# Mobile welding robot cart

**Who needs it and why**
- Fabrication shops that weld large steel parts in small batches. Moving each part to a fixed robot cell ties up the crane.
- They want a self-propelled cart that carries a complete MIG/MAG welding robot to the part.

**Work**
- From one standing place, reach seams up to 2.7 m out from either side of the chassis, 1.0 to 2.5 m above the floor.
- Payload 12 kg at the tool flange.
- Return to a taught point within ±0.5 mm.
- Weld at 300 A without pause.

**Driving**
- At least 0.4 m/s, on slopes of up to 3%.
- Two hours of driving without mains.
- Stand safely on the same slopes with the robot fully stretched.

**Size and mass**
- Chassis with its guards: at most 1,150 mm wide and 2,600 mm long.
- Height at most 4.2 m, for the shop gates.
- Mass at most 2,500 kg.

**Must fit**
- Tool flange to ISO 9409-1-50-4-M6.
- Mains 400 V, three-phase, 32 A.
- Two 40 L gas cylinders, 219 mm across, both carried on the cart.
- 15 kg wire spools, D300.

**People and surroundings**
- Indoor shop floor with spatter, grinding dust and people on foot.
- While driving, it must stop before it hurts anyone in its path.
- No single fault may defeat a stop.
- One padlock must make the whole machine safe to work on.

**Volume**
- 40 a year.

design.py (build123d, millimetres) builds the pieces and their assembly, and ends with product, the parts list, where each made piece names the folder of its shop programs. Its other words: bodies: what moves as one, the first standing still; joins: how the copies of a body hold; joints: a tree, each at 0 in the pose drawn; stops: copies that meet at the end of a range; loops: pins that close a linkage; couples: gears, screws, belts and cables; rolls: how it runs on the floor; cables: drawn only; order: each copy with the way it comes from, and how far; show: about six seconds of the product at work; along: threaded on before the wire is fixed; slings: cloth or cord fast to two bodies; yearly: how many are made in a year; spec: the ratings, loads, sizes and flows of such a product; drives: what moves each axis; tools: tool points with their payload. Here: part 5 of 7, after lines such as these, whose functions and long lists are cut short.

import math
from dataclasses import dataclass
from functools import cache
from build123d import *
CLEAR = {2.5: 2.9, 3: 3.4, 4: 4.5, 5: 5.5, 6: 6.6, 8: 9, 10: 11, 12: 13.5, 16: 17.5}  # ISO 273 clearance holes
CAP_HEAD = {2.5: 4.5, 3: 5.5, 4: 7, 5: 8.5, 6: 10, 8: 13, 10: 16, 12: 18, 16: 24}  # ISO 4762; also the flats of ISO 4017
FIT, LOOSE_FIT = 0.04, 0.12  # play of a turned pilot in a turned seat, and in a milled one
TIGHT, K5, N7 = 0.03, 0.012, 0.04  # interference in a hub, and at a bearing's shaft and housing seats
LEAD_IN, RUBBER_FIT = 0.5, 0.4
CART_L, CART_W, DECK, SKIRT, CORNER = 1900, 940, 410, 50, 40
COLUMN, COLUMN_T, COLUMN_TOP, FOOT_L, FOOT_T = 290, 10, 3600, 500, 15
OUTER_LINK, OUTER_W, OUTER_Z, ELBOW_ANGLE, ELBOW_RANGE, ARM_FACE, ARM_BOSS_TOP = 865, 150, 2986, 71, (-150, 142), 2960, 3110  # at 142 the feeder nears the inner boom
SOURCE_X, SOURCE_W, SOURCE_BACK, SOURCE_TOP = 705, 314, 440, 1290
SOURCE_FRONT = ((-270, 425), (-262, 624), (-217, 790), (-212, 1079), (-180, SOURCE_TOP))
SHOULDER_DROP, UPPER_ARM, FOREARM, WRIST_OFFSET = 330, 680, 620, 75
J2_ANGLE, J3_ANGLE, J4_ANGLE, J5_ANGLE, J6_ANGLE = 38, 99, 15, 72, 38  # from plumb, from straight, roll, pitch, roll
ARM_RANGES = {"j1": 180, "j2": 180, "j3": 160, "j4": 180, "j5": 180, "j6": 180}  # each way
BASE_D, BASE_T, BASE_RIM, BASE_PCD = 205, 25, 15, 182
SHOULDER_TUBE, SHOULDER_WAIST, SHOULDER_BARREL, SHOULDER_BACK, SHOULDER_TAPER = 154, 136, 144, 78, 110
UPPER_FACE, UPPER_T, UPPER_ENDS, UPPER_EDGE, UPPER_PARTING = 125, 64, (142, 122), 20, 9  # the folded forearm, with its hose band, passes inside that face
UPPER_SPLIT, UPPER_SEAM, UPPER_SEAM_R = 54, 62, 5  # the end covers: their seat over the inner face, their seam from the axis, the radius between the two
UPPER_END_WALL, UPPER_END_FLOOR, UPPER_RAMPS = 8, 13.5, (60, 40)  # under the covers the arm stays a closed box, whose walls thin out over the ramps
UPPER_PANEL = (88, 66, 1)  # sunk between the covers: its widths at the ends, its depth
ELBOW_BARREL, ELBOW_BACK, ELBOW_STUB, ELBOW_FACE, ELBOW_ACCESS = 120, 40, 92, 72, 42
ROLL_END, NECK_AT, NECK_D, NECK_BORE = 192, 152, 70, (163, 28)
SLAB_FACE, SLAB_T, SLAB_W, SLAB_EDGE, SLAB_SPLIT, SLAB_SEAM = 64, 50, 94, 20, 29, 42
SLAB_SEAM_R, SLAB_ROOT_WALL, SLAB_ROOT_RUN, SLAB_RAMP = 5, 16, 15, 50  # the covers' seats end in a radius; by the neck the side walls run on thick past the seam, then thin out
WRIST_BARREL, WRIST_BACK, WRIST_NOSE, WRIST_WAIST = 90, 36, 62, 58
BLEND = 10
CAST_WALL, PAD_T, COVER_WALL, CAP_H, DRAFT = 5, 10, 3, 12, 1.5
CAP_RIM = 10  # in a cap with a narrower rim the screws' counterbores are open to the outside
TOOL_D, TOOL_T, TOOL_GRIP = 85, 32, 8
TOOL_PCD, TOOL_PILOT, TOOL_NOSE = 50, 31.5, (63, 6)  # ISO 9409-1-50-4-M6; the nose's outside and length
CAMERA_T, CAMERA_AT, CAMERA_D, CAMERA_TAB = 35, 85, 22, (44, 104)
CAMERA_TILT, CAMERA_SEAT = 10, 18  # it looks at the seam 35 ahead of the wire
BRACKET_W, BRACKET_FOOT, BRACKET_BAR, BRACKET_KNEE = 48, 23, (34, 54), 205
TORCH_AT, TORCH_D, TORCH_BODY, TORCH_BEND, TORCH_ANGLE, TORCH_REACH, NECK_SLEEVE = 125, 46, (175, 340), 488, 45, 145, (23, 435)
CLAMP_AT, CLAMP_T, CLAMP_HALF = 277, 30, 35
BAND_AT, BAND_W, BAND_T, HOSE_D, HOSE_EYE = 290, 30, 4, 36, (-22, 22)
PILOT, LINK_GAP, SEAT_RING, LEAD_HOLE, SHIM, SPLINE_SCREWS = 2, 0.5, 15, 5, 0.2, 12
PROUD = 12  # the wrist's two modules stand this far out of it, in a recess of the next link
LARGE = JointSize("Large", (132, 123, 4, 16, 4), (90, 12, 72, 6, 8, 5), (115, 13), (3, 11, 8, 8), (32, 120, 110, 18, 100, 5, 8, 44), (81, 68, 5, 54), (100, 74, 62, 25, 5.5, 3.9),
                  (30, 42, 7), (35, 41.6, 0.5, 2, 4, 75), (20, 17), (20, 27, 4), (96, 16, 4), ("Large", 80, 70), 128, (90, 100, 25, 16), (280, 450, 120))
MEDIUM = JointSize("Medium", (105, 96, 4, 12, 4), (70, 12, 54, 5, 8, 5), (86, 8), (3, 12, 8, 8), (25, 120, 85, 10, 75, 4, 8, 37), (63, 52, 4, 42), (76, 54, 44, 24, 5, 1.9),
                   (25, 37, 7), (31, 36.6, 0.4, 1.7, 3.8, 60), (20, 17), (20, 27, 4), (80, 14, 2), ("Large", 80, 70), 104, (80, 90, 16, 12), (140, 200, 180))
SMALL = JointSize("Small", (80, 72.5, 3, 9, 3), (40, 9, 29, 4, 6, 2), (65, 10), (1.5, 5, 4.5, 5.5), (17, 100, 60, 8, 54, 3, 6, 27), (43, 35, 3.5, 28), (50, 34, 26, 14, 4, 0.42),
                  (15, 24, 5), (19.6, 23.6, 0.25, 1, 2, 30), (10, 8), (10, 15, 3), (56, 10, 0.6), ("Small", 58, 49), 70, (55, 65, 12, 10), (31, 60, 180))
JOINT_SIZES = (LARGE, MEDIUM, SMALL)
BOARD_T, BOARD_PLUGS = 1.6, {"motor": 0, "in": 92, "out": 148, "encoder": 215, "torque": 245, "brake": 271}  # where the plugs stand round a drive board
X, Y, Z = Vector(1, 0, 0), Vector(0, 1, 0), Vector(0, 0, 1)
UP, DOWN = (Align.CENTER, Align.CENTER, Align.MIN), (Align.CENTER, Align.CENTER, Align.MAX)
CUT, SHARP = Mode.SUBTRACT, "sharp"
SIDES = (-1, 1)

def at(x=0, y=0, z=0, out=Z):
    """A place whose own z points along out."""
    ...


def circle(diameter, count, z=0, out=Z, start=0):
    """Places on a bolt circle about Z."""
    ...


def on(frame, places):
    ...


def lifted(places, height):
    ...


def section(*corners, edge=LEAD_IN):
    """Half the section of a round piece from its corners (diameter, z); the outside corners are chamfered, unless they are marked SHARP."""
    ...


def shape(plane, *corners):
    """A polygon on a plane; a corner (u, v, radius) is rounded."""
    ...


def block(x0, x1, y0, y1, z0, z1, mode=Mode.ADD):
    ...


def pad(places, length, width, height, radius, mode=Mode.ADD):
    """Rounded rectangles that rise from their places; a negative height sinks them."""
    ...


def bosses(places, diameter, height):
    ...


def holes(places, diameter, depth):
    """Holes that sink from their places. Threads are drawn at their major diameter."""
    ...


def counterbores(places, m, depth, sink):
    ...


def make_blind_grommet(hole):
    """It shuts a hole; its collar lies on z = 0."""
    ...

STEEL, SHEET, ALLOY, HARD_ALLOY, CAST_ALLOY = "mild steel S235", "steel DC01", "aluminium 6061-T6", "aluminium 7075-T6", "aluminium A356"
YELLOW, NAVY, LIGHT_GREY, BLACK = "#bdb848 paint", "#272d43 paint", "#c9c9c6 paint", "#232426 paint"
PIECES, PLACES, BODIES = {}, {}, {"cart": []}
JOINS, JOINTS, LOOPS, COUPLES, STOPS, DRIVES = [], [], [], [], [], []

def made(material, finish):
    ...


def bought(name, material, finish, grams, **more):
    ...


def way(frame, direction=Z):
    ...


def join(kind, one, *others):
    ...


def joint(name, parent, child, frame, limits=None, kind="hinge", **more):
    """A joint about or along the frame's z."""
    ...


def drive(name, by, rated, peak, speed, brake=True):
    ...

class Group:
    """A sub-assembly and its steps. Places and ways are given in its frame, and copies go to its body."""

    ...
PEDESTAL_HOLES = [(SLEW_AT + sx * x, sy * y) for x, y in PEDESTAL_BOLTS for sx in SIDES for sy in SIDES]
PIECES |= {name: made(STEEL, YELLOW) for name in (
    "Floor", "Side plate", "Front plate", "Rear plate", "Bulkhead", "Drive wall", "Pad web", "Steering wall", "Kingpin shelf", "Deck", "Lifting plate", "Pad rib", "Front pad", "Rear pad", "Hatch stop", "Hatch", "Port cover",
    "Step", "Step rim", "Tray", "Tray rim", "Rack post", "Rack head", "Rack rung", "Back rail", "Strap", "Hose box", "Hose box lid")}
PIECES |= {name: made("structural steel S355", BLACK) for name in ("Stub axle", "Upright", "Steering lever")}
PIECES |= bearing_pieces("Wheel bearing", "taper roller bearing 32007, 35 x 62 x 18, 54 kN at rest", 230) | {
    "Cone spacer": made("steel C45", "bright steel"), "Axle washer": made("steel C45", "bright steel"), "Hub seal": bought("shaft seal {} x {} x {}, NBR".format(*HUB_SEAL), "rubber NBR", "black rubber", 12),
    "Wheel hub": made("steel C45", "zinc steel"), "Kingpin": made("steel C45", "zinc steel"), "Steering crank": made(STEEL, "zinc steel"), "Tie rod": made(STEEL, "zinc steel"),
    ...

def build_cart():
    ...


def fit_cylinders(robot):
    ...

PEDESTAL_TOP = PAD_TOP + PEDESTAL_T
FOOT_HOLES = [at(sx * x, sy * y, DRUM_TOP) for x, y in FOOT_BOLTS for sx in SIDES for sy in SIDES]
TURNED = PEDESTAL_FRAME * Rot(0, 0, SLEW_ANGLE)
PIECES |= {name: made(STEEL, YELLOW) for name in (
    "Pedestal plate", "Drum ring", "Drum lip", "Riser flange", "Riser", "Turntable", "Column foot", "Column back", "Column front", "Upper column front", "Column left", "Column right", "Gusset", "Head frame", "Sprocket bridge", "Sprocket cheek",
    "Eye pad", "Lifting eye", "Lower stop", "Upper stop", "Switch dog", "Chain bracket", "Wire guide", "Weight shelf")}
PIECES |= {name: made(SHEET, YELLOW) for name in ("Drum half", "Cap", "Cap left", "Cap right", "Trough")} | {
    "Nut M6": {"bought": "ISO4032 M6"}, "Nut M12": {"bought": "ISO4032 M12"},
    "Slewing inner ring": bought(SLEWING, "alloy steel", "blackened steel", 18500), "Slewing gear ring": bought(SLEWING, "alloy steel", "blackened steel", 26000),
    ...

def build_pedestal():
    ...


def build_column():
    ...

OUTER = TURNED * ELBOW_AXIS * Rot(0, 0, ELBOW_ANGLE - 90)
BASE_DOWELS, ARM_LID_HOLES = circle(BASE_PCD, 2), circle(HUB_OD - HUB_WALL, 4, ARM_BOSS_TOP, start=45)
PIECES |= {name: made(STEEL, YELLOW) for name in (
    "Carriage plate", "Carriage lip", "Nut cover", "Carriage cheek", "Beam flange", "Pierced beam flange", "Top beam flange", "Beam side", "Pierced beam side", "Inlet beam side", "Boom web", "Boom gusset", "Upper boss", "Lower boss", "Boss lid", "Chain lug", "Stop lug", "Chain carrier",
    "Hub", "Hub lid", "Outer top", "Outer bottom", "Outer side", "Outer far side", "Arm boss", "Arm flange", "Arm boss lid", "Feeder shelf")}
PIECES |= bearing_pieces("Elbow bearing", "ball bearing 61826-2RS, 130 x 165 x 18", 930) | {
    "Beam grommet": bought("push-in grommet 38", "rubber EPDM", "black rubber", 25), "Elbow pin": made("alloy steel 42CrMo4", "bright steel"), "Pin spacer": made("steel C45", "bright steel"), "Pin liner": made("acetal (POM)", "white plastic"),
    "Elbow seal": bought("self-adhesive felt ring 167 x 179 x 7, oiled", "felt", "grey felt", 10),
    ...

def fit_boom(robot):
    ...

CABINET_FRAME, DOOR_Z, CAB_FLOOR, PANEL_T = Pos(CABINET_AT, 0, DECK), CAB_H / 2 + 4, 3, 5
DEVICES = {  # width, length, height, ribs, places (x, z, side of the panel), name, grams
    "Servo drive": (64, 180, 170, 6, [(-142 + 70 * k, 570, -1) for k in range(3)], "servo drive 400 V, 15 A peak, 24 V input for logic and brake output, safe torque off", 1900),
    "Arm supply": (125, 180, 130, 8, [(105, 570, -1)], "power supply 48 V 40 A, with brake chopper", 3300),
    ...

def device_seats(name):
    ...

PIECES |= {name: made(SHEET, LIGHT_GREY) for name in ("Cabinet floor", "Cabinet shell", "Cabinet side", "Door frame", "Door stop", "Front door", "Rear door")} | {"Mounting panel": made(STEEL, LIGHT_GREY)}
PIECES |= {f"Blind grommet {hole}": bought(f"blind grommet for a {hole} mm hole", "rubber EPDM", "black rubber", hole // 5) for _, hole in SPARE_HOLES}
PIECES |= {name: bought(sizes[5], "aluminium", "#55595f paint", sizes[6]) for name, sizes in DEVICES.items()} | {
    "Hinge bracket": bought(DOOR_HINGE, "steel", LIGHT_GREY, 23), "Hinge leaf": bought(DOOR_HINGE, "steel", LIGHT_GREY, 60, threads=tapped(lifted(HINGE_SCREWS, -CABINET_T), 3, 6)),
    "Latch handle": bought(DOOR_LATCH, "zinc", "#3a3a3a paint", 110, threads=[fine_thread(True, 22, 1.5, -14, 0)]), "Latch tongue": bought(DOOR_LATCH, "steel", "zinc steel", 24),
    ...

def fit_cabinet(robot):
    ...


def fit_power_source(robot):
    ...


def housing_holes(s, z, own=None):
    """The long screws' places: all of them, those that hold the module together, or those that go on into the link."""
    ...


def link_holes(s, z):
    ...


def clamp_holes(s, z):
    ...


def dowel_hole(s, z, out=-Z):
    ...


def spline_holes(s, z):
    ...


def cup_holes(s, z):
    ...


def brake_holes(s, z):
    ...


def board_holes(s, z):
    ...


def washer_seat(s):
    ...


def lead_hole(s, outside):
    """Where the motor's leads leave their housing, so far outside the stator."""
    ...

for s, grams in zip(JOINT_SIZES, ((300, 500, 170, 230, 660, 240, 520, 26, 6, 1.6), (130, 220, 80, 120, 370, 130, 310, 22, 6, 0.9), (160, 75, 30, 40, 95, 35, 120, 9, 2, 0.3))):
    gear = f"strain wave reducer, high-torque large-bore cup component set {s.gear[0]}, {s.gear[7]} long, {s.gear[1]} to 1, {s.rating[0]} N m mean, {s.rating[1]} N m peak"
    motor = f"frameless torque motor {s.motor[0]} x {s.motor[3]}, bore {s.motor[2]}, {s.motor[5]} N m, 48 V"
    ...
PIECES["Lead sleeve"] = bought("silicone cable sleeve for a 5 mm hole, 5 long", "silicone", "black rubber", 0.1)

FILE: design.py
def joint_module(name, s, case_frame, case, output_frame, output, case_moves):
    """Builds one joint on the bench, and enters its rotor, gearing and drive."""
    spin, n = f"{name} rotor", s.name
    front = Group(f"{name} output stage", output_frame, output)
    flange = front.put(f"{n} output flange")
    tube = front.put(f"{n} cable tube")
    spline = front.put(f"{n} circular spline")
    front.screws("Cap screw", s.gear[5], s.screws[2], spline_holes(s, s["spline"] + s.gear[3]))
    front.frame = case_frame
    housing = front.put(f"{n} output housing", come=-Z, body=case)
    front.bearing(f"{n} roller bearing", Pos(0, 0, s["bearing"]), output, case, -Z)
    front.frame = output_frame
    clamp = front.put(f"{n} inner clamp ring", come=-Z)
    front.screws("Sunk screw", s.housing[2], 20 if s is not SMALL else 16, clamp_holes(s, 0))
    front.dowels(clamp, s.output[5], 10, dowel_hole(s, 6))
    front.put(f"{n} wave washer", Pos(0, 0, washer_seat(s)))
    nose, _ = front.bearing(f"{n} ball bearing", Pos(0, 0, s["spline"] + 1 - s.ball[2]), spin, output)  # it floats; the rear one locates the shaft

    module = Group(f"{name} module", case_frame, case)
    can = module.put(f"{n} motor housing")
    join("press", can, module.put("Lead sleeve", lead_hole(s, 3.5), X, 10))
    tail, tail_race = module.bearing(f"{n} ball bearing", Pos(0, 0, s["wall"]), spin, case, -Z)
    stator = module.put(f"{n} stator", come=-Z)
    shaft = module.put(f"{n} input shaft", come=-Z, body=spin)
    rotor = module.put(f"{n} rotor", come=-Z, body=spin)
    sensing = Group(f"{name} sensor", case_frame, case)
    sensor = sensing.put(f"{n} torque sensor")
    join("press", sensor, sensing.put(f"{n} input seal", Pos(0, 0, s["motor"] - 2)))
    join("glue", sensor, sensing.put(f"{n} strain gauges"))  # the bridge is calibrated with weights on the finished module
    sensing.put(f"{n} friction shim", come=-Z)
    cup = sensing.put(f"{n} flexspline", come=-Z)
    sensing.screws("Cap screw", s.gear[5], s.screws[3], cup_holes(s, s["sensor"] - s.cup[2]))
    module.take(sensing, -Z)
    wave = module.put(f"{n} wave generator", come=-Z, body=spin)
    module.take(front, -Z)
    cover = module.put(f"{n} outer clamp ring", come=-Z)
    module.screws("Cap screw", s.housing[2], s.screws[0], housing_holes(s, s["heads"], own=True))
    join("press", cover, module.put(f"{n} output seal", Pos(0, 0, s["heads"]), -Z))
    _, disc = module.unit({f"{n} brake body": case, f"{n} brake disc": spin})
    module.screws("Cap screw", 3, 12, brake_holes(s, s["brake"] + 6))
    motor_ring = module.put(f"{n} motor encoder ring", body=spin)
    reader = module.put(f"{s.board[0]} encoder reader", Pos(0, 0, s["encoder"]))
    steady, steady_race = module.bearing(f"{s.board[0]} tube bearing", Pos(0, 0, s["reader"] - s.tube_ball[2]), output, case)
    join("glue", tube, module.put(f"{s.board[0]} output encoder ring", Pos(0, 0, s["reader"]), body=output))
    module.put(f"{s.board[0]} drive board", Pos(0, 0, s["board"]))
    module.screws("Cap screw", 2.5, 20, board_holes(s, s["board"] + BOARD_T))
    join("press", shaft, nose, tail, wave, disc, motor_ring)
    join("press", tube, flange, steady)
    join("glue", flange, tube)
    join("glue", reader, steady_race)
    join("glue", can, stator, tail_race)
    join("glue", shaft, rotor, wave, disc, motor_ring)  # retaining compound carries the torque over the light fits

    joint(spin, case, spin, case_frame)
    sense = Vector(way(case_frame)).dot(Vector(next(j for j in JOINTS if j["name"] == name)["axis"])) * (-1 if case_moves else 1)
    COUPLES.append({"follows": spin, "drive": name, "ratio": round(sense) * (s.gear[1] + 1), "between": [wave, cup if case_moves else spline], "unit": True})
    drive(name, (stator, rotor), *s.rating)
    return module


# ---------------------------------------------------------------- arm links
# Where each module lies in the link that houses it, and in the link that its output carries.

J1_IN_SHOULDER, J1_IN_BASE = at(0, 0, SHOULDER_DROP - BASE_T + PILOT, -Z), at(0, 0, PILOT - BASE_T, -Z)
J2_IN_SHOULDER, J2_IN_UPPER = at(0, -UPPER_FACE - PILOT, 0, Y), at(0, 0, PILOT, -Z)
J3_IN_ELBOW, J3_IN_UPPER = J2_IN_SHOULDER, at(UPPER_ARM, 0, PILOT, -Z)
J4_IN_FOREARM = J4_IN_ELBOW = at(ELBOW_FACE - PILOT, 0, 0, X)
J5_IN_WRIST, J5_IN_FOREARM = (at(x, -SLAB_FACE - PILOT - PROUD, 0, Y) for x in (0, FOREARM))
J6_IN_WRIST, J6_IN_FLANGE = at(WRIST_NOSE + LINK_GAP + PILOT + PROUD, 0, -WRIST_OFFSET, -X), at(0, 0, PILOT + PROUD, -Z)
MOUTH, MODULE_RECESS = PILOT + LINK_GAP, SMALL.housing[0] + 2 * LINK_GAP
SHOULDER_CAP, ELBOW_CAP, ROLL_CAP = at(0, SHOULDER_BACK, 0, Y), at(0, ELBOW_BACK, 0, Y), at(ROLL_END, 0, 0, X)
WRIST_CAPS = [at(0, WRIST_BACK, 0, Y), at(-WRIST_BACK - PILOT, 0, -WRIST_OFFSET, -X)]
SHOULDER_TOP, BASE_SOCKET_HOLES, WRIST_FUSE = SHOULDER_DROP - BASE_T - LINK_GAP, circle(37, 2), ELBOW_CAP * at(0, -22, CAP_H - 2.5, -Z)


def seat_bore(s):
    return s.motor[0] + 10


def module_room(s, length, stock=0):
    """The room for a module, open at both ends; stock is what the casting keeps in its two bores."""
    seat, back = s["seat"], s["seat"] + SEAT_RING
    with BuildPart() as room:
        revolve(section((0, -2), (s.housing[0] - 2 * stock, -2), (s.housing[0] - 2 * stock, seat - stock), (seat_bore(s) - 2 * stock, seat - stock), (seat_bore(s) - 2 * stock, back),
                        (s.room - 6, back), (s.room, back + 3), (s.room, length), (0, length), edge=0), Axis.Z)
        bosses([at(seat_bore(s) / 2 - 1.5, 0, seat - stock)], 12, SEAT_RING + stock + 3)  # a groove through the seat, for the leads outside the motor
    return room.part


def module_seat(s, frame, proud=0):
    """Lead-in and threads for a module."""
    with Locations(frame * Pos(0, 0, MOUTH + proud)):
        Cone(s.housing[0] / 2 + LEAD_IN, s.housing[0] / 2, LEAD_IN, align=UP, mode=CUT)
    holes(on(frame, housing_holes(s, s["seat"], own=False)), s.housing[2], 12.5)


def output_seat(s, frame, depth):
    """Pilot recess, screw holes, dowel hole and cable hole for a module's output."""
    holes([frame * at(0, 0, PILOT + 1)], s.output[0] + 6, PILOT + 1)
    holes(on(frame, link_holes(s, -depth)), CLEAR[s.output[3]], depth)
    holes(on(frame, dowel_hole(s, 0, Z)), s.output[5], depth)
    holes([frame], s.tube[0] + 2, depth)


def cap_holes(room, z=0):
    return circle(room + 9, 3, z, start=90)


def blend(body):
    """Fillets the line in which two barrels meet."""
    fillet(body.edges().filter_by(GeomType.BSPLINE), BLEND)


def make_arm_base():
    with BuildPart() as base:
        revolve(section((LARGE.tube[0] + 2, 0), (BASE_D, 0), (BASE_D, -BASE_RIM), (SHOULDER_TUBE + 4, -BASE_T), (LARGE.output[0] + 6, -BASE_T), (LARGE.output[0] + 6, PILOT - BASE_T), (LARGE.tube[0] + 2, PILOT - BASE_T)), Axis.Z)
        counterbores(on(J1_IN_BASE, link_holes(LARGE, PILOT - BASE_T)), LARGE.output[3], BASE_T, BASE_T - PILOT - 9)
        holes(on(J1_IN_BASE, dowel_hole(LARGE, 0, Z)), LARGE.output[5], 5.5)
        counterbores(circle(BASE_PCD, 8, -BASE_T, -Z, 22.5), 8, BASE_T, BASE_T - 9)
        holes(BASE_DOWELS, 6, 11)
        holes(BASE_SOCKET_HOLES, 3, 9)
    return base.part


def make_base_socket():  # with its plug
    with BuildPart() as socket:
        revolve(section((0, -12), (LARGE.tube[0] + 1.5, -12), (LARGE.tube[0] + 1.5, 0), (46, 0), (46, 3), (28, 3), (28, 30), (18, 40), (0, 40)), Axis.Z)
        holes(lifted(BASE_SOCKET_HOLES, 3), CLEAR[3], 3)
    return socket.part


@cache
def shoulder_body():
    with BuildPart() as body:
        with BuildSketch(Plane.YZ):
            with BuildLine():
                Polyline((SHOULDER_WAIST / 2, 0), (0, 0), (0, SHOULDER_TOP), (SHOULDER_TUBE / 2, SHOULDER_TOP), (SHOULDER_TUBE / 2, SHOULDER_TAPER))
                TangentArc((SHOULDER_TUBE / 2, SHOULDER_TAPER), (SHOULDER_WAIST / 2, 0), tangent=(0, -1))
            make_face()
        revolve(axis=Axis.Z)
        bosses([at(0, LINK_GAP - UPPER_FACE, 0, Y)], SHOULDER_BARREL, UPPER_FACE - LINK_GAP + SHOULDER_BACK)
        blend(body)
    return body.part


def shoulder_room(stock=0):
    low = SHOULDER_TOP + MOUTH - LARGE["seat"] - SEAT_RING
    with BuildPart() as room:
        revolve(section((0, 0), (SHOULDER_WAIST - 16, 0), (SHOULDER_TUBE - 17, 0.7 * SHOULDER_TAPER), (SHOULDER_TUBE - 14, SHOULDER_TAPER), (SHOULDER_TUBE - 14, low - 8), (SHOULDER_TUBE - 30, low), (0, low), edge=0), Axis.Z)
        holes([J2_IN_SHOULDER * at(0, 0, LARGE["seat"] + SEAT_RING)], SHOULDER_BARREL - 2, SEAT_RING)  # leaves the second joint's seat as a whole ring
        holes([J2_IN_SHOULDER * at(0, 0, LARGE["seat"] + SEAT_RING)], LARGE.housing[0] - 1, SEAT_RING + stock)
        add(J1_IN_SHOULDER * module_room(LARGE, LARGE["seat"] + SEAT_RING + 6, stock))
        add(J2_IN_SHOULDER * module_room(LARGE, UPPER_FACE + SHOULDER_BACK + 10, stock))
    return room.part


def make_shoulder():
    with BuildPart() as shoulder:
        add(shoulder_body())
        add(shoulder_room(), mode=CUT)
        module_seat(LARGE, J1_IN_SHOULDER)
        module_seat(LARGE, J2_IN_SHOULDER)
        holes(on(SHOULDER_CAP, cap_holes(LARGE.room - 1)), 3, 9)
    return shoulder.part


def upper_arm_outline(plane):
    big, small = (d / 2 for d in UPPER_ENDS)
    lean = math.asin((big - small) / UPPER_ARM)
    (ax, ay), (bx, by) = (big * math.sin(lean), big * math.cos(lean)), (UPPER_ARM + small * math.sin(lean), small * math.cos(lean))
    with BuildSketch(plane) as outline:
        with BuildLine():
            ThreePointArc((ax, ay), (-big, 0), (ax, -ay))
            Line((ax, -ay), (bx, -by))
            ThreePointArc((bx, -by), (UPPER_ARM + small, 0), (bx, by))
            Line((bx, by), (ax, ay))
        make_face()
    return outline.sketch


@cache
def upper_arm_body():
    """The upper arm along X, its inner face on z = 0."""
    *widths, depth = UPPER_PANEL
    with BuildPart() as body:
        parting = upper_arm_outline(Plane.XY.offset(UPPER_PARTING))
        extrude(parting, UPPER_T - UPPER_PARTING, taper=DRAFT)
        extrude(parting, UPPER_PARTING, dir=-Z, taper=DRAFT)
        fillet(body.faces().sort_by(Axis.Z)[-1].edges(), UPPER_EDGE)
        fillet(body.faces().sort_by(Axis.Z)[0].edges(), UPPER_PARTING - 1)
        with BuildSketch(Plane.XY.offset(UPPER_T)) as panel:
            add(shape(Plane.XY, *((x, side * width / 2) for side in SIDES for x, width in list(zip((UPPER_SEAM, UPPER_ARM - UPPER_SEAM), widths))[::side])))
        extrude(panel.sketch, -depth, taper=30, mode=CUT)
    return body.part


def upper_cover_holes(end, z):
    """Two screws by the seam and one at the tip of the cover at end 0 or 1."""
    x, sense, reach = end * UPPER_ARM, 1 - 2 * end, UPPER_ENDS[end] / 2 - 19
    return [at(x + sense * (UPPER_SEAM - 12), side * reach, z) for side in SIDES] + [at(x - sense * reach, 0, z)]


def upper_room_side(x, thick):
    """One side of the room's section at x: the corners at its floor and at its roof."""
    wall, floor, roof, radius = (UPPER_END_WALL, UPPER_END_FLOOR, UPPER_SPLIT - UPPER_END_WALL, 6) if thick else (CAST_WALL, CAST_WALL, UPPER_T - CAST_WALL, UPPER_EDGE - CAST_WALL)
    half = (UPPER_ENDS[0] + (UPPER_ENDS[1] - UPPER_ENDS[0]) * x / UPPER_ARM) / 2 - wall
    return (half, floor, 4), (half - (roof - floor) * math.tan(math.radians(DRAFT)), roof, radius)


def upper_arm_room():
    seams = UPPER_SEAM, UPPER_ARM - UPPER_SEAM
    stations = (0, True), (seams[0], True), (seams[0] + UPPER_RAMPS[0], False), (seams[1] - UPPER_RAMPS[1], False), (seams[1], True), (UPPER_ARM, True)
    sides = {x: upper_room_side(x, thick) for x, thick in stations}
    with BuildPart() as room:
        loft([shape(Plane.YZ.offset(x), *side, *((-y, z, r) for y, z, r in side[::-1])) for x, side in sides.items()], ruled=True)
        for x, sense in ((0, 1), (UPPER_ARM, -1)):
            low, high = sides[x]
            revolve(shape(Plane.YZ.offset(x), (0, low[1]), low, high, (0, high[1])), Axis((x, 0, 0), Z * sense), 180)
    return room.part


def driver_hole(s):
    """The way to a module's output screws, and the seat of their heads."""
    return s.output[2] + 3 * s.output[3]


def upper_cover_zone(end, gap=0):
    tip, seam = (end * UPPER_ARM + (1 - 2 * end) * x for x in (-100, UPPER_SEAM - gap))
    with BuildPart() as zone:
        extrude(shape(Plane.XZ, (tip, UPPER_SPLIT), (seam, UPPER_SPLIT, UPPER_SEAM_R), (seam, UPPER_T + 10), (tip, UPPER_T + 10)), 100, both=True)
    return zone.part


def make_upper_arm():
    with BuildPart() as arm:
        add(upper_arm_body())
        add([upper_arm_room(), upper_cover_zone(0), upper_cover_zone(1)], mode=CUT)
        for end, (s, frame) in enumerate(((LARGE, J2_IN_UPPER), (MEDIUM, J3_IN_UPPER))):
            holes([at(end * UPPER_ARM, 0, UPPER_SPLIT)], driver_hole(s), UPPER_SPLIT - PILOT - PAD_T)
            output_seat(s, frame, PAD_T)
            holes(upper_cover_holes(end, UPPER_SPLIT), 4, UPPER_END_WALL)
    return arm.part


def upper_cover(end):
    with BuildPart() as cover:
        add(upper_arm_body())
        add(upper_cover_zone(end, 0.8), mode=Mode.INTERSECT)
        holes([at(end * UPPER_ARM, 0, UPPER_SPLIT, -Z)], driver_hole(JOINT_SIZES[end]), UPPER_T - UPPER_SPLIT - COVER_WALL)
        counterbores(upper_cover_holes(end, UPPER_T), 4, UPPER_T, UPPER_T - UPPER_SPLIT - 4.5)
    return cover.part


def make_shoulder_end_cover():
    return upper_cover(0)


def make_elbow_end_cover():
    return upper_cover(1)


@cache
def elbow_body():
    with BuildPart() as body:
        bosses([at(0, LINK_GAP - UPPER_FACE, 0, Y) * Rot(0, 0, 180)], ELBOW_BARREL, UPPER_FACE - LINK_GAP + ELBOW_BACK + CAP_H)
        bosses([at(0, 0, 0, X)], ELBOW_STUB, ELBOW_FACE)
        blend(body)
    return body.part


def make_elbow():
    with BuildPart() as elbow:
        add(elbow_body())
        holes([ELBOW_CAP * at(0, 0, 30)], 2 * ELBOW_BARREL, 30)
        add(J3_IN_ELBOW * module_room(MEDIUM, UPPER_FACE + ELBOW_BACK + 10), mode=CUT)
        module_seat(MEDIUM, J3_IN_ELBOW)
        holes([at(-ELBOW_BARREL, 0, 0, -X)], ELBOW_ACCESS, ELBOW_BARREL + ELBOW_FACE - PILOT - PAD_T)  # the driver's way to the fourth joint
        output_seat(SMALL, J4_IN_ELBOW, PAD_T)
        holes(on(ELBOW_CAP, cap_holes(MEDIUM.room - 1)), 3, 9)
    return elbow.part


@cache
def slab_body(wall=0):
    """The forearm's flat limb, with round ends about Y; with a wall, the room inside."""
    inner, outer, half = -SLAB_FACE - wall, wall - SLAB_FACE - SLAB_T, SLAB_W / 2 - wall
    crown = half * math.tan(math.radians(DRAFT))
    corners = [(0, inner), (half, inner - crown, 9 - wall), (half, outer + crown, SLAB_EDGE - wall), (0, outer)]
    with BuildPart() as body:
        for side in SIDES:
            extrude(shape(Plane((NECK_AT, 0, 0), Z * side, X * -side), *corners), FOREARM - NECK_AT, dir=X)
        for x, side in ((NECK_AT, 1), (FOREARM, -1)):
            revolve(shape(Plane((x, 0, 0), Z * side, X * -side), *corners), Axis((x, 0, 0), -Y), 180)
    return body.part


def slab_cover_holes(end, y):
    x, sense, reach = (NECK_AT, FOREARM)[end], 1 - 2 * end, SLAB_W / 2 - 9
    return [at(x + sense * (SLAB_SEAM - 8), y, side * reach, -Y) for side in SIDES]


def slab_cover_zone(end, gap=0):
    tip, seam = ((NECK_AT, FOREARM)[end] + (1 - 2 * end) * x for x in (-60, SLAB_SEAM - gap))
    seat, beyond = -SLAB_FACE - SLAB_SPLIT, -SLAB_FACE - SLAB_T - 10
    with BuildPart() as zone:
        extrude(shape(Plane.XY, (tip, seat), (seam, seat, SLAB_SEAM_R), (seam, beyond), (tip, beyond)), 60, both=True)
    return zone.part


@cache
def forearm_body():
    with BuildPart() as body:
        bosses([at(ELBOW_FACE + LINK_GAP, 0, 0, X)], ELBOW_STUB, ROLL_END - ELBOW_FACE - LINK_GAP + 20)
        with Locations(at(NECK_AT, 0, 0, -Y)):
            Cone(NECK_D / 2 - 8, NECK_D / 2 + 3, SLAB_FACE + 6, align=UP)
        block(ROLL_END, ROLL_END + 30, -ELBOW_STUB / 2 - 0.5, ELBOW_STUB, -ELBOW_STUB, ELBOW_STUB, CUT)
        add(slab_body())
    return body.part

def forearm_room(stock=0):
    with BuildPart() as room:
        add(slab_body(CAST_WALL))
        for side in SIDES:  # under the neck's cover the side walls alone bear the wrist's moment
            thick, thin, end = side * (SLAB_W / 2 - SLAB_ROOT_WALL), side * SLAB_W / 2, NECK_AT + SLAB_SEAM + SLAB_ROOT_RUN
            extrude(shape(Plane.XZ.offset(SLAB_FACE), (NECK_AT - SLAB_W / 2, thick), (end, thick, SLAB_RAMP), (end + SLAB_RAMP, thin), (NECK_AT - SLAB_W / 2, thin)), SLAB_T, dir=-Y, mode=CUT)
        with Locations(J5_IN_FOREARM):  # the floor of the fifth joint's recess, and its pad
            with Locations((0, 0, PILOT + PROUD)):
                Cylinder(MODULE_RECESS / 2 + CAST_WALL, PROUD + CAST_WALL + 1, align=DOWN, mode=CUT)
            Cylinder(SMALL.output[0] / 2 + 8, PAD_T + stock, align=DOWN, mode=CUT)
        holes(slab_cover_holes(0, -SLAB_FACE - SLAB_SPLIT - 2) + slab_cover_holes(1, -SLAB_FACE - SLAB_SPLIT - 2), 11, SLAB_SPLIT + 2)  # bosses, milled down with the covers' seats
        bosses([at(NECK_BORE[0], 0, 0, -Y)], NECK_BORE[1], SLAB_FACE + 12)
        add(J4_IN_FOREARM * module_room(SMALL, ROLL_END - ELBOW_FACE + 8, stock))
    return room.part


def make_forearm():
    with BuildPart() as forearm:
        add(forearm_body())
        add([forearm_room(), slab_cover_zone(0), slab_cover_zone(1)], mode=CUT)
        module_seat(SMALL, J4_IN_FOREARM)
        holes([J5_IN_FOREARM * at(0, 0, PILOT + PROUD)], MODULE_RECESS, PROUD)
        output_seat(SMALL, J5_IN_FOREARM, PAD_T)
        holes(slab_cover_holes(0, -SLAB_FACE - SLAB_SPLIT) + slab_cover_holes(1, -SLAB_FACE - SLAB_SPLIT) + on(ROLL_CAP, cap_holes(SMALL.room)), 3, 9)
    return forearm.part


def make_forearm_cover():
    """Both ends take the same cover."""
    with BuildPart() as cover:
        add(slab_body(COVER_WALL))
        holes(slab_cover_holes(0, -SLAB_FACE - SLAB_T), 11, SLAB_T)
        room = cover.part
        add(slab_body(), mode=Mode.REPLACE)
        add(slab_cover_zone(0, 0.8), mode=Mode.INTERSECT)
        add(room, mode=CUT)
        counterbores(slab_cover_holes(0, -SLAB_FACE - SLAB_T), 3, SLAB_T, SLAB_T - SLAB_SPLIT - 6)
    return cover.part


@cache
def wrist_body():
    lean = 2 * math.tan(math.radians(1.1))
    with BuildPart() as body:
        add(Rot(-90, 0, 0) * Solid.revolve(section((0, LINK_GAP - SLAB_FACE), (WRIST_BARREL - lean * SLAB_FACE, LINK_GAP - SLAB_FACE), (WRIST_BARREL, 0), (WRIST_BARREL - lean * WRIST_BACK, WRIST_BACK), (0, WRIST_BACK), edge=0).face(), 360, Axis.Z))
        bosses([at(-WRIST_BACK - PILOT, 0, -WRIST_OFFSET, X)], WRIST_BARREL - 2, WRIST_BACK + PILOT + WRIST_NOSE)
        bosses([at(0, 0, -WRIST_OFFSET)], WRIST_WAIST, WRIST_OFFSET)
    return body.part


def wrist_room(stock=0):
    with BuildPart() as room:
        add(J5_IN_WRIST * module_room(SMALL, PROUD + SLAB_FACE + WRIST_BACK + 8, stock))
        add(J6_IN_WRIST * module_room(SMALL, PROUD + WRIST_NOSE + WRIST_BACK + 10, stock))
        bosses([at(-11, 10, -WRIST_OFFSET)], 17, WRIST_OFFSET)  # cable way
    return room.part


def make_wrist():
    with BuildPart() as wrist:
        add(wrist_body())
        add(wrist_room(), mode=CUT)
        module_seat(SMALL, J5_IN_WRIST, PROUD)
        module_seat(SMALL, J6_IN_WRIST, PROUD)
        holes([cap * p for cap in WRIST_CAPS for p in cap_holes(SMALL.room)], 3, 9)
    return wrist.part


def barrel_cap(outside, room):  # caps and covers are bedded on non-setting sealant
    with BuildPart() as cap:
        Cylinder(outside / 2, CAP_H, align=UP)
        fillet(cap.faces().sort_by(Axis.Z)[-1].edges(), CAP_H - 4)
        holes([at(0, 0, 0, -Z)], room, CAP_H - 2.5)
        counterbores(cap_holes(room, CAP_H), 3, CAP_H, CAP_H - 4)
        if (outside - room) / 2 < CAP_RIM:
            with Locations(*cap_holes(room, CAP_H)):
                Box(CAP_RIM, CAP_HEAD[3] + 1.2, CAP_H - 4, align=(Align.MIN, Align.CENTER, Align.MAX), mode=CUT)
    return cap.part


def make_shoulder_cap():
    return barrel_cap(SHOULDER_BARREL, LARGE.room - 1)


def make_elbow_cap():
    return barrel_cap(ELBOW_BARREL, MEDIUM.room - 1)


def make_roll_cap():
    return barrel_cap(ELBOW_STUB, SMALL.room)


def make_wrist_cap():
    return barrel_cap(WRIST_BARREL - 2, SMALL.room)


def make_access_plug():
    return make_blind_grommet(ELBOW_ACCESS)


def make_wrist_fuse():
    with BuildPart() as holder:
        pad([at()], 36, 14, 9, 3)
    return holder.part


# ---------------------------------------------------------------- tool flange and torch; Z is the sixth axis, X points to the torch

TOOL_HOLES, TOOL_DOWEL = circle(TOOL_PCD, 4, start=45), circle(TOOL_PCD, 1, start=180)
CAMERA = at(CAMERA_AT, 0, CAMERA_T) * Rot(0, -CAMERA_TILT, 0)
CAMERA_SCREW, CAMERA_LEAD = (CAMERA * at(0, side * CAMERA_TAB[0] / 2, -CAMERA_SEAT / 2, Y * side) for side in SIDES)
BRACKET_PILOT, SIGHT = 20, (24, 92, 215)  # the camera looks through a slot in the bracket, free for 4 degrees each way: the wire's tip is in view
TOOL_SOCKET = Rot(0, 0, 115) * at(TOOL_D / 2, 0, TOOL_T / 2 + 3, X)
SADDLE_BASE = TORCH_AT - CLAMP_HALF
SADDLE_HOLES = [at(SADDLE_BASE, 12 * side, CLAMP_AT, X) for side in SIDES]
CLAMP_HOLES = [at(TORCH_AT, (CLAMP_HALF - 6) * side, CLAMP_AT, X) for side in SIDES]


def make_tool_flange():
    bore, pilot, seat = SMALL.tube[0] + 2, SMALL.output[0] + 6, PROUD + PILOT
    nose, shoulder = TOOL_NOSE[0], TOOL_T - TOOL_NOSE[1]
    with BuildPart() as flange:
        revolve(section((MODULE_RECESS, 0), (TOOL_D, 0), (TOOL_D, shoulder), (nose, shoulder), (nose, TOOL_T), (TOOL_PILOT, TOOL_T), (TOOL_PILOT, TOOL_T - 6), (bore, TOOL_T - 6), (bore, seat), (pilot, seat), (pilot, PROUD), (MODULE_RECESS, PROUD)), Axis.Z)
        counterbores(on(J6_IN_FLANGE, link_holes(SMALL, seat - TOOL_T)), SMALL.output[3], TOOL_T, TOOL_T - seat - TOOL_GRIP)
        holes(on(J6_IN_FLANGE, dowel_hole(SMALL, 0, Z)), SMALL.output[5], 5.5)
        holes(lifted(TOOL_HOLES, TOOL_T), 6, 15)
        holes(lifted(TOOL_DOWEL, TOOL_T), 6, 9)
        holes([TOOL_SOCKET], 6.5, TOOL_D / 2)
    return flange.part


def make_tool_socket():
    with BuildPart() as socket:
        revolve(section((0, -10), (6.5 - LOOSE_FIT, -10), (6.5 - LOOSE_FIT, 0), (13, 0), (13, 5), (7, 5), (7, 1), (0, 1), edge=0.3), Axis.Z)
    return socket.part


def make_camera_mount():
    width, height = CAMERA_TAB
    with BuildPart() as mount:
        with BuildSketch() as plan:
            Circle(TOOL_D / 2)
            RectangleRounded(height, width, 4, align=(Align.MIN, Align.CENTER))
            fillet([v for v in plan.vertices() if abs(abs(v.Y) - width / 2) < 0.01 and v.X < TOOL_D / 2], 10)
        extrude(amount=CAMERA_T)
        holes(lifted(TOOL_HOLES, CAMERA_T), CLEAR[6], CAMERA_T)
        holes([at(z=CAMERA_T)], TOOL_PILOT, CAMERA_T)
        holes(lifted(TOOL_DOWEL, CAMERA_T), 6, CAMERA_T)
        holes(lifted([CAMERA], 3), CAMERA_D, CAMERA_SEAT + 3)
        with Locations(*lifted([CAMERA], -CAMERA_SEAT)):
            Cone(0, CAMERA_D / 2, 0.3 * CAMERA_D, align=DOWN, mode=CUT)  # the drill's point
        holes([CAMERA_SCREW], 4, width / 2)
        holes([CAMERA_LEAD], 6.5, width / 2)
    return mount.part


def make_tool_pilot():  # centres the camera mount and the bracket on the flange
    top = CAMERA_T - 0.5
    with BuildPart() as pilot:
        revolve(section((13, -5), (TOOL_PILOT - FIT, -5), (TOOL_PILOT - FIT, 0), (TOOL_PILOT + TIGHT, 0.5), (TOOL_PILOT + TIGHT, top), (BRACKET_PILOT - FIT, top), (BRACKET_PILOT - FIT, top + 8), (13, top + 8)), Axis.Z)
    return pilot.part


def make_seam_camera():
    with BuildPart() as camera:
        revolve(section((0, -CAMERA_SEAT), (CAMERA_D - 0.1, -CAMERA_SEAT), (CAMERA_D - 0.1, 3), (CAMERA_D + 2, 3), (CAMERA_D + 2, 42), (16, 42), (16, 39), (0, 39)), Axis.Z)
    return camera.part


def sight_slot():
    width, length, z = SIGHT
    with BuildSketch(Plane(at(0, 0, z, X))) as slot:
        RectangleRounded(width, length, 10)
    return slot.sketch


def make_torch_bracket():
    foot, (low, high), end = CAMERA_T + BRACKET_FOOT, BRACKET_BAR, CLAMP_AT + CLAMP_T / 2
    with BuildPart() as bracket:
        extrude(shape(Plane.XZ, (-38, CAMERA_T), (low, CAMERA_T), (high, foot + 2), (high, BRACKET_KNEE - 4, 12), (SADDLE_BASE, end - CLAMP_T), (SADDLE_BASE, end), (SADDLE_BASE - 16, end),
                      (low, BRACKET_KNEE + 2, 12), (low, foot, 9), (-38, foot, 5)), BRACKET_W / 2, both=True)
        holes(lifted(TOOL_HOLES, foot), CLEAR[6], BRACKET_FOOT)
        holes([at(z=foot)], BRACKET_PILOT, BRACKET_FOOT)
        holes(lifted(TOOL_DOWEL, foot), 6, BRACKET_FOOT)
        holes(SADDLE_HOLES, 5, 12)
        extrude(sight_slot(), SADDLE_BASE, mode=CUT)
    return bracket.part


def clamp_half(x0, x1):
    """Half of the torch clamp, with its outer corners cut off."""
    cut = math.copysign(8, x1 - x0)
    with BuildPart() as half:
        extrude(shape(Plane.XY.offset(CLAMP_AT), (x0, -CLAMP_HALF), (x1 - cut, -CLAMP_HALF), (x1, 8 - CLAMP_HALF), (x1, CLAMP_HALF - 8), (x1 - cut, CLAMP_HALF), (x0, CLAMP_HALF)), CLAMP_T / 2, both=True)
        holes([at(TORCH_AT, 0, CLAMP_AT + CLAMP_T)], TORCH_D, 2 * CLAMP_T)
    return half.part


def make_torch_saddle():
    with BuildPart() as saddle:
        add(clamp_half(TORCH_AT - 0.5, SADDLE_BASE))
        counterbores(lifted(SADDLE_HOLES, CLAMP_HALF), 5, CLAMP_HALF, CLAMP_HALF - 7)
        holes(CLAMP_HOLES, 5, 15)
    return saddle.part


def make_torch_clamp():
    with BuildPart() as clamp:
        add(clamp_half(TORCH_AT + 0.5, TORCH_AT + CLAMP_HALF - 3))
        counterbores(lifted(CLAMP_HOLES, CLAMP_HALF), 5, CLAMP_HALF, CLAMP_HALF - 15)
    return clamp.part


TORCH_TIP = Pos(TORCH_AT, 0, TORCH_BEND) * Rot(0, -TORCH_ANGLE, 0) * Pos(0, 0, TORCH_REACH)


def make_torch_body():
    back, front = TORCH_BODY
    with BuildPart() as body:
        revolve(section((0, back), (TORCH_D - 2, back), (TORCH_D + 2, back + 25), (TORCH_D + 2, CLAMP_AT - 17), (TORCH_D, CLAMP_AT - 16), (TORCH_D, front - 22), (TORCH_D - 8, front - 20), (TORCH_D - 10, front), (0, front), edge=1), Axis.Z)
    return body.part


def make_torch_neck():
    nozzle = (TORCH_TIP * Pos(0, 0, -85)).position
    with BuildPart() as neck:
        with BuildLine(Plane.XZ) as path:
            FilletPolyline((TORCH_AT, TORCH_BODY[1]), (TORCH_AT, TORCH_BEND), (nozzle.X, nozzle.Z), radius=35)
        with BuildSketch(Plane(at(TORCH_AT, 0, TORCH_BODY[1]))):
            Circle(10)
            Circle(2, mode=CUT)
        sweep(path=path.line)
        with Locations(at(TORCH_AT, 0, TORCH_BODY[1])):
            Cylinder(NECK_SLEEVE[0] / 2, NECK_SLEEVE[1] - TORCH_BODY[1], align=UP)
            Cone(14, NECK_SLEEVE[0] / 2, 10, align=UP)
            Cylinder(2, NECK_SLEEVE[1] - TORCH_BODY[1], align=UP, mode=CUT)
    return neck.part


def make_gas_nozzle():
    with BuildPart() as nozzle:
        revolve(section((12, -85), (26, -85), (26, -25), (20, 0), (16, 0), (21, -25), (21, -70), (12, -70)), Axis.Z)
    return nozzle.part


def make_contact_tip():
    with BuildPart() as tip:
        revolve(section((1.3, -85), (12, -85), (12, -35), (8, -32), (8, -6), (4, -1), (1.3, -1), edge=0), Axis.Z)
    return tip.part


BAND_SPLIT = -SLAB_FACE - SLAB_T / 2 + 4
BAND_HOLES = [at(BAND_AT, BAND_SPLIT, side * (SLAB_W / 2 + BAND_T + 5), -Y) for side in SIDES]


def hose_band(side):
    """Half of the band round the forearm: the outer half for side -1."""
    with BuildPart() as band:
        pad([at(BAND_AT - BAND_W / 2, -SLAB_FACE - SLAB_T / 2, 0, X)], SLAB_T + 2 * BAND_T, SLAB_W + 2 * BAND_T, BAND_W, 14)
        block(BAND_AT - 8, BAND_AT + 8, BAND_SPLIT - 8, BAND_SPLIT + 14, -SLAB_W / 2 - 15, SLAB_W / 2 + 15)
        if side > 0:
            bosses([at(BAND_AT - BAND_W / 2, *HOSE_EYE, X)], HOSE_D + 24, BAND_W)
            block(BAND_AT - BAND_W / 2, BAND_AT + BAND_W / 2, -SLAB_FACE, HOSE_EYE[0], HOSE_EYE[1] - 15, HOSE_EYE[1] + 15)
            holes([at(BAND_AT + BAND_W / 2, *HOSE_EYE, X)], HOSE_D + 12, BAND_W)
        else:
            bosses([at(BAND_AT, -SLAB_FACE - SLAB_T, 0, -Y)], 24, BAND_T + 5)
            holes([at(BAND_AT, -SLAB_FACE - SLAB_T - BAND_T - 5, 0, -Y)], 14, 5)
        add(slab_body(), mode=CUT)
        block(BAND_AT - BAND_W, BAND_AT + BAND_W, BAND_SPLIT + side * 0.5, BAND_SPLIT - side * 100, -100, 100, CUT)
        holes(lifted(BAND_HOLES, 8), 3.3 if side > 0 else CLEAR[4], 22)
    return band.part


def make_hose_holder():
    return hose_band(1)


def make_hose_band():
    return hose_band(-1)


def make_band_screw():
    with BuildPart() as screw:
        revolve(section((0, -19), (0.8, -19), (4.2, -15.6), (4.2, 0), (8, 0), (8, 2), (5.2, 3.5), (0, 3.5), edge=0), Axis.Z)
        pad([at(z=3.5), at(z=3.5) * Rot(0, 0, 90)], 4, 1, -2, 0.3, CUT)
    return screw.part


TORCH = "robot MIG torch 500 A, water-cooled, 45 degree neck"
PIECES |= {
    "Arm base": made(ALLOY, NAVY), "Shoulder": made(CAST_ALLOY, NAVY), "Upper arm": made(CAST_ALLOY, NAVY), "Elbow": made(CAST_ALLOY, NAVY), "Forearm": made(CAST_ALLOY, NAVY), "Wrist": made(CAST_ALLOY, NAVY),
    "Shoulder end cover": made("PA12", NAVY), "Elbow end cover": made("PA12", NAVY), "Forearm cover": made("PA12", NAVY),
    "Shoulder cap": made("PA12", NAVY), "Elbow cap": made("PA12", NAVY), "Roll cap": made("PA12", NAVY), "Wrist cap": made("PA12", LIGHT_GREY),
    "Base socket": bought("keyed circular connector, 48 V 50 A with earth and bus, flange socket and plug", "brass", "nickel", 150), "Tool pilot": made(HARD_ALLOY, "aluminium"),
    "Wrist fuse": bought("in-line fuse holder 58 V with lid and 10 A blade fuse", "PA6", "black plastic", 8),
    "Access plug": bought("hole plug 42, ribbed", "rubber EPDM", "#272d43 rubber", 8), "Tool flange": made(ALLOY, "aluminium"), "Tool socket": bought("circular connector M8, 4 poles, 60 V DC, 4 A, socket for bonding in", "brass", "nickel", 8),
    "Camera mount": made(ALLOY, "aluminium"), "Seam camera": bought("line-laser seam camera 22 x 60, 36 to 57 V 3 W, CAN", "aluminium", "#3c3e3c paint", 90),
    "Torch bracket": made(ALLOY, "aluminium"), "Torch saddle": made(ALLOY, "aluminium"), "Torch clamp": made(ALLOY, "aluminium"),
    "Torch body": bought(TORCH, "PA6-GF30 over brass", "black plastic", 550), "Torch neck": bought(TORCH, "copper, sleeved", "#2c2d2b plastic", 330),
    "Gas nozzle": bought(TORCH, "copper", "nickel", 110), "Contact tip": bought(TORCH, "copper", "copper", 50),
    "Hose holder": made("PA12", "#33353a plastic"), "Hose band": made("PA12", "#33353a plastic"), "Band screw": {"bought": "TAPPING 4.2x19"},
}

BASE = OUTER * Pos(OUTER_LINK, 0, ARM_FACE)
SHOULDER = Pos(BASE.position) * Pos(0, 0, -SHOULDER_DROP)
UPPER_AXIS = SHOULDER * Rot(0, 90 - J2_ANGLE, 0)
UPPER = UPPER_AXIS * Pos(0, -UPPER_FACE, 0) * Rot(90, 0, 0)
ELBOW = UPPER_AXIS * Pos(UPPER_ARM, 0, 0) * Rot(0, -J3_ANGLE, 0)
FORE = ELBOW * Rot(J4_ANGLE, 0, 0)
WRIST = FORE * Pos(FOREARM, 0, 0) * Rot(0, J5_ANGLE, 0)
FLANGE = WRIST * Pos(WRIST_NOSE + LINK_GAP, 0, -WRIST_OFFSET) * Rot(-J6_ANGLE, 0, 0) * Plane((0, 0, 0), Z, X).location
TOOL = FLANGE * Pos(0, 0, TOOL_T)

for name, parent, child, frame, drawn in (("j1", "outer link", "shoulder", SHOULDER, 0), ("j2", "shoulder", "upper arm", UPPER, J2_ANGLE), ("j3", "upper arm", "elbow", UPPER * Pos(UPPER_ARM, 0, 0), J3_ANGLE),
                                          ("j4", "elbow", "forearm", ELBOW * J4_IN_ELBOW, J4_ANGLE), ("j5", "forearm", "wrist", WRIST * J5_IN_WRIST, J5_ANGLE), ("j6", "wrist", "tool", FLANGE, -J6_ANGLE)):
    joint(name, parent, child, frame, (-ARM_RANGES[name] - drawn, ARM_RANGES[name] - drawn))


def house(group, s, module):
    """Slides a module into the group's link and screws it to its seat."""
    link, group.frame = group.frame, module.frame
    group.take(module, -Z)
    group.screws("Cap screw", s.housing[2], s.screws[1], housing_holes(s, s["heads"], own=False))
    group.frame = link


def bolt_output(group, s, frame, body, grip=PAD_T, casting=None):
    """The screws through a link into a module's output, and the bush that lines a casting's cable hole."""
    if casting:
        group.bush(casting, frame * at(0, 0, -grip, -Z), s.tube[0] + 2, grip)
    group.screws("Cap screw", s.output[3], 25 if s is SMALL else 30, on(frame, link_holes(s, -grip)), body)


def close_barrel(group, piece, frame, room):
    group.put(piece, frame, Vector(way(frame)))
    group.screws("Cap screw", 3, 10, on(frame, cap_holes(room, 4)))


def build_wrist():
    wrist = Group("wrist", WRIST, "wrist")
    wrist.put("Wrist")
    house(wrist, SMALL, joint_module("j5", SMALL, WRIST * J5_IN_WRIST, "wrist", FORE * J5_IN_FOREARM, "forearm", True))
    house(wrist, SMALL, joint_module("j6", SMALL, WRIST * J6_IN_WRIST, "wrist", FLANGE * J6_IN_FLANGE, "tool", False))
    for cap in WRIST_CAPS:
        close_barrel(wrist, "Wrist cap", cap, SMALL.room)
    wrist.frame, wrist.body = FLANGE, "tool"
    flange = wrist.put("Tool flange")
    bolt_output(wrist, SMALL, J6_IN_FLANGE, "tool", TOOL_GRIP)
    join("glue", flange, wrist.put("Tool socket", TOOL_SOCKET, Vector(way(TOOL_SOCKET)), 30))
    return wrist


def build_forearm():
    fore = Group("forearm", FORE, "forearm")
    fore.put("Forearm")
    house(fore, SMALL, joint_module("j4", SMALL, FORE * J4_IN_FOREARM, "forearm", ELBOW * J4_IN_ELBOW, "elbow", True))
    close_barrel(fore, "Roll cap", ROLL_CAP, SMALL.room)
    fore.take(build_wrist(), Y)
    bolt_output(fore, SMALL, J5_IN_FOREARM, "forearm", casting="Forearm-1")
    for end, place in enumerate((Location(), Pos(NECK_AT + FOREARM, 0, 0) * Rot(0, 180, 0))):
        fore.put("Forearm cover", place, -Y)
        fore.screws("Cap screw", 3, 12, slab_cover_holes(end, -SLAB_FACE - SLAB_SPLIT - 6))
    return fore


def build_arm():
    elbow = Group("elbow", ELBOW, "elbow")
    casting = elbow.put("Elbow")
    elbow.take(build_forearm(), X)
    bolt_output(elbow, SMALL, J4_IN_ELBOW, "elbow", casting=casting)
    join("press", casting, elbow.put("Access plug", at(-ELBOW_BARREL / 2, 0, 0, -X), -X))
    house(elbow, MEDIUM, joint_module("j3", MEDIUM, ELBOW * J3_IN_ELBOW, "elbow", UPPER * J3_IN_UPPER, "upper arm", True))
    cap = Group("elbow cap", ELBOW, "elbow")
    join("glue", cap.put("Elbow cap", ELBOW_CAP), cap.put("Wrist fuse", WRIST_FUSE, -Y, 30))
    elbow.take(cap, Y)
    elbow.screws("Cap screw", 3, 10, on(ELBOW_CAP, cap_holes(MEDIUM.room - 1, 4)))

    arm = Group("arm", SHOULDER, "shoulder")
    arm.put("Shoulder")
    house(arm, LARGE, joint_module("j1", LARGE, SHOULDER * J1_IN_SHOULDER, "shoulder", BASE * J1_IN_BASE, "outer link", True))
    house(arm, LARGE, joint_module("j2", LARGE, SHOULDER * J2_IN_SHOULDER, "shoulder", UPPER * J2_IN_UPPER, "upper arm", False))
    close_barrel(arm, "Shoulder cap", SHOULDER_CAP, LARGE.room - 1)
    arm.frame, arm.body = BASE, "outer link"
    base = arm.put("Arm base")
    bolt_output(arm, LARGE, J1_IN_BASE, "outer link", 9)
    arm.dowels(base, 6, 20, lifted(BASE_DOWELS, -10))
    arm.put("Base socket")
    arm.screws("Cap screw", 3, 10, lifted(BASE_SOCKET_HOLES, 3))
    arm.frame, arm.body = UPPER, "upper arm"
    arm.put("Upper arm")
    bolt_output(arm, LARGE, J2_IN_UPPER, "upper arm", casting="Upper arm-1")
    arm.take(elbow, -Z)
    bolt_output(arm, MEDIUM, J3_IN_UPPER, "upper arm", casting="Upper arm-1")
    for end, cover in enumerate(("Shoulder end cover", "Elbow end cover")):
        arm.put(cover)
        arm.screws("Cap screw", 4, 12, upper_cover_holes(end, UPPER_SPLIT + 4.5))
    return arm


def fit_torch(robot):
    robot.frame, robot.body = TOOL, "tool"
    camera = Group("camera", TOOL, "tool")
    mount = camera.put("Camera mount")
    join("press", mount, camera.put("Tool pilot", come=-Z))
    camera.dowels(mount, 6, 50, lifted(TOOL_DOWEL, -7))
    camera.put("Seam camera", CAMERA, Vector(way(CAMERA)), 30)
    camera.screws("Set screw", 4, 10, lifted([CAMERA_SCREW], -1.05))
    robot.take(camera)
    robot.put("Torch bracket")
    robot.screws("Cap screw", 6, 70, lifted(TOOL_HOLES, CAMERA_T + BRACKET_FOOT))
    saddle = robot.put("Torch saddle", come=X, travel=60)
    robot.screws("Cap screw", 5, 16, lifted(SADDLE_HOLES, 7))
    torch = [robot.copy("Torch body", at(TORCH_AT)), robot.copy("Torch neck", Location()), robot.copy("Gas nozzle", TORCH_TIP), robot.copy("Contact tip", TORCH_TIP)]
    robot.step(torch, X, 60)
    join("clamp", torch[0], saddle, robot.put("Torch clamp", come=X, travel=60))
    robot.screws("Cap screw", 5, 25, lifted(CLAMP_HOLES, 15))
    robot.frame, robot.body = FORE, "forearm"
    join("clamp", "Forearm-1", robot.put("Hose holder", come=Y, travel=60), robot.put("Hose band", come=-Y, travel=60))
    robot.several("Band screw", lifted(BAND_HOLES, 8), -Y, 30)


# ---------------------------------------------------------------- order of assembly

def build_robot():
    robot = build_cart()
    robot.frame = Location()
    robot.take(build_pedestal(), Z, 400)
    robot.screws("Hex bolt", 16, 40, [at(x, y, PEDESTAL_TOP) for x, y in PEDESTAL_HOLES])
    robot.take(build_column(), Z, 300)
    robot.frame = TURNED
    robot.screws("Hex bolt", 16, 40, lifted(FOOT_HOLES, FOOT_T), "column", beside=Y)
    fit_boom(robot)
    robot.frame = BASE
    robot.take(build_arm(), -Z, 100)
    robot.screws("Cap screw", 8, 20, circle(BASE_PCD, 8, -9, -Z, 22.5), "outer link", beside=Z)
    robot.frame = OUTER * Pos(OUTER_LINK, 0, 0)
    robot.put("Arm boss lid", body="outer link")
    robot.screws("Sunk screw", 4, 20, ARM_LID_HOLES, "outer link")
    fit_torch(robot)
    fit_cabinet(robot)
    fit_power_source(robot)
    fit_cylinders(robot)
    return robot


ORDER = build_robot().steps


# ---------------------------------------------------------------- cables and hoses

WORLD, TRUNK_Z, BIGHT, EARTH_WIRE, CABLES = Location(), 320, (-268, 110), "#8fb52a PVC", []


def route(radius, *legs):
    """Straight runs with round bends. A leg is a body, a frame and its corners; a corner's fourth number is its own radius."""
    corners = [(body, (frame * Pos(*c[:3])).position, (*c, radius)[3]) for body, frame, *points in legs for c in points]
    ways = [(b[1] - a[1]) for a, b in zip(corners, corners[1:])]
    nodes = [(*corners[0][:2], ways[0].normalized())]
    for (body, corner, bend), before, after in zip(corners[1:], ways, ways[1:]):
        reach = min(bend * math.tan(math.radians(before.get_angle(after)) / 2), 0.49 * before.length, 0.49 * after.length)
        ends = [(body, corner + run.normalized() * side * reach, run.normalized()) for side, run in zip(SIDES, (before, after))]
        nodes += ends if reach > 0.1 else ends[:1]
    return nodes + [(*corners[-1][:2], ways[-1].normalized())]


def strand(nodes, x, y, frame=TURNED):
    """One line of a bundle that starts along the frame's z, as it does up the cable chain, at x, y from its middle."""
    offset, shifted = Vector(way(frame, Vector(x, y))), []
    for (_, _, before), (body, place, after) in zip(nodes[:1] + nodes, nodes):
        offset -= (before + after) * offset.dot(after) / (1 + before.dot(after))
        shifted.append((body, place + offset, after))
    return shifted


def backward(nodes):
    return [(body, place, -heading) for body, place, heading in nodes[::-1]]


def hanging(*legs):
    """Points of a hose that finds its own curve."""
    return [(body, (frame * Pos(*p)).position, None) for body, frame, *points in legs for p in points]


def cable(diameter, *runs, finish="black rubber"):
    CABLES.append({"d": diameter, "finish": finish, "through": [[body, *([round(v, 3) for v in vector] for vector in node if vector is not None)] for run in runs for body, *node in run]})


def lead(diameter, *legs, finish="black rubber"):
    cable(diameter, route(3 * diameter, *legs), finish=finish)


def cores(diameter, count, *legs):
    """Single wires that run side by side."""
    nodes = route(4 * diameter, *legs)
    for place, colour in zip(circle(1.16 * diameter, count), ("red", "black", "blue")):
        cable(diameter, strand(nodes, place.position.X, place.position.Y, Plane((0, 0, 0), z_dir=nodes[0][2]).location), finish=f"{colour} PVC")


def terminal(name, copy=0, across=0, out=225):
    """From a cabinet device's terminal strip out to where the wiring runs."""
    _, length, height = DEVICES[name][:3]
    return "cart", CABINET_FRAME * device_seats(name)[copy], (across, 9 - length / 2, height + 10), (across, 9 - length / 2, max(out, height + 45))

def down_to_chassis(x, y, z=TRUNK_Z, top=140):
    return "cart", CABINET_FRAME, (x, y - 150, top), (x, y - 150, z - DECK)


def under_source(y, z=335):
    """From the underside of the power source down through the deck."""
    return "cart", WORLD, (SOURCE_X - 60, y, SOURCE_FRONT[0][1]), (SOURCE_X - 60, y, z)
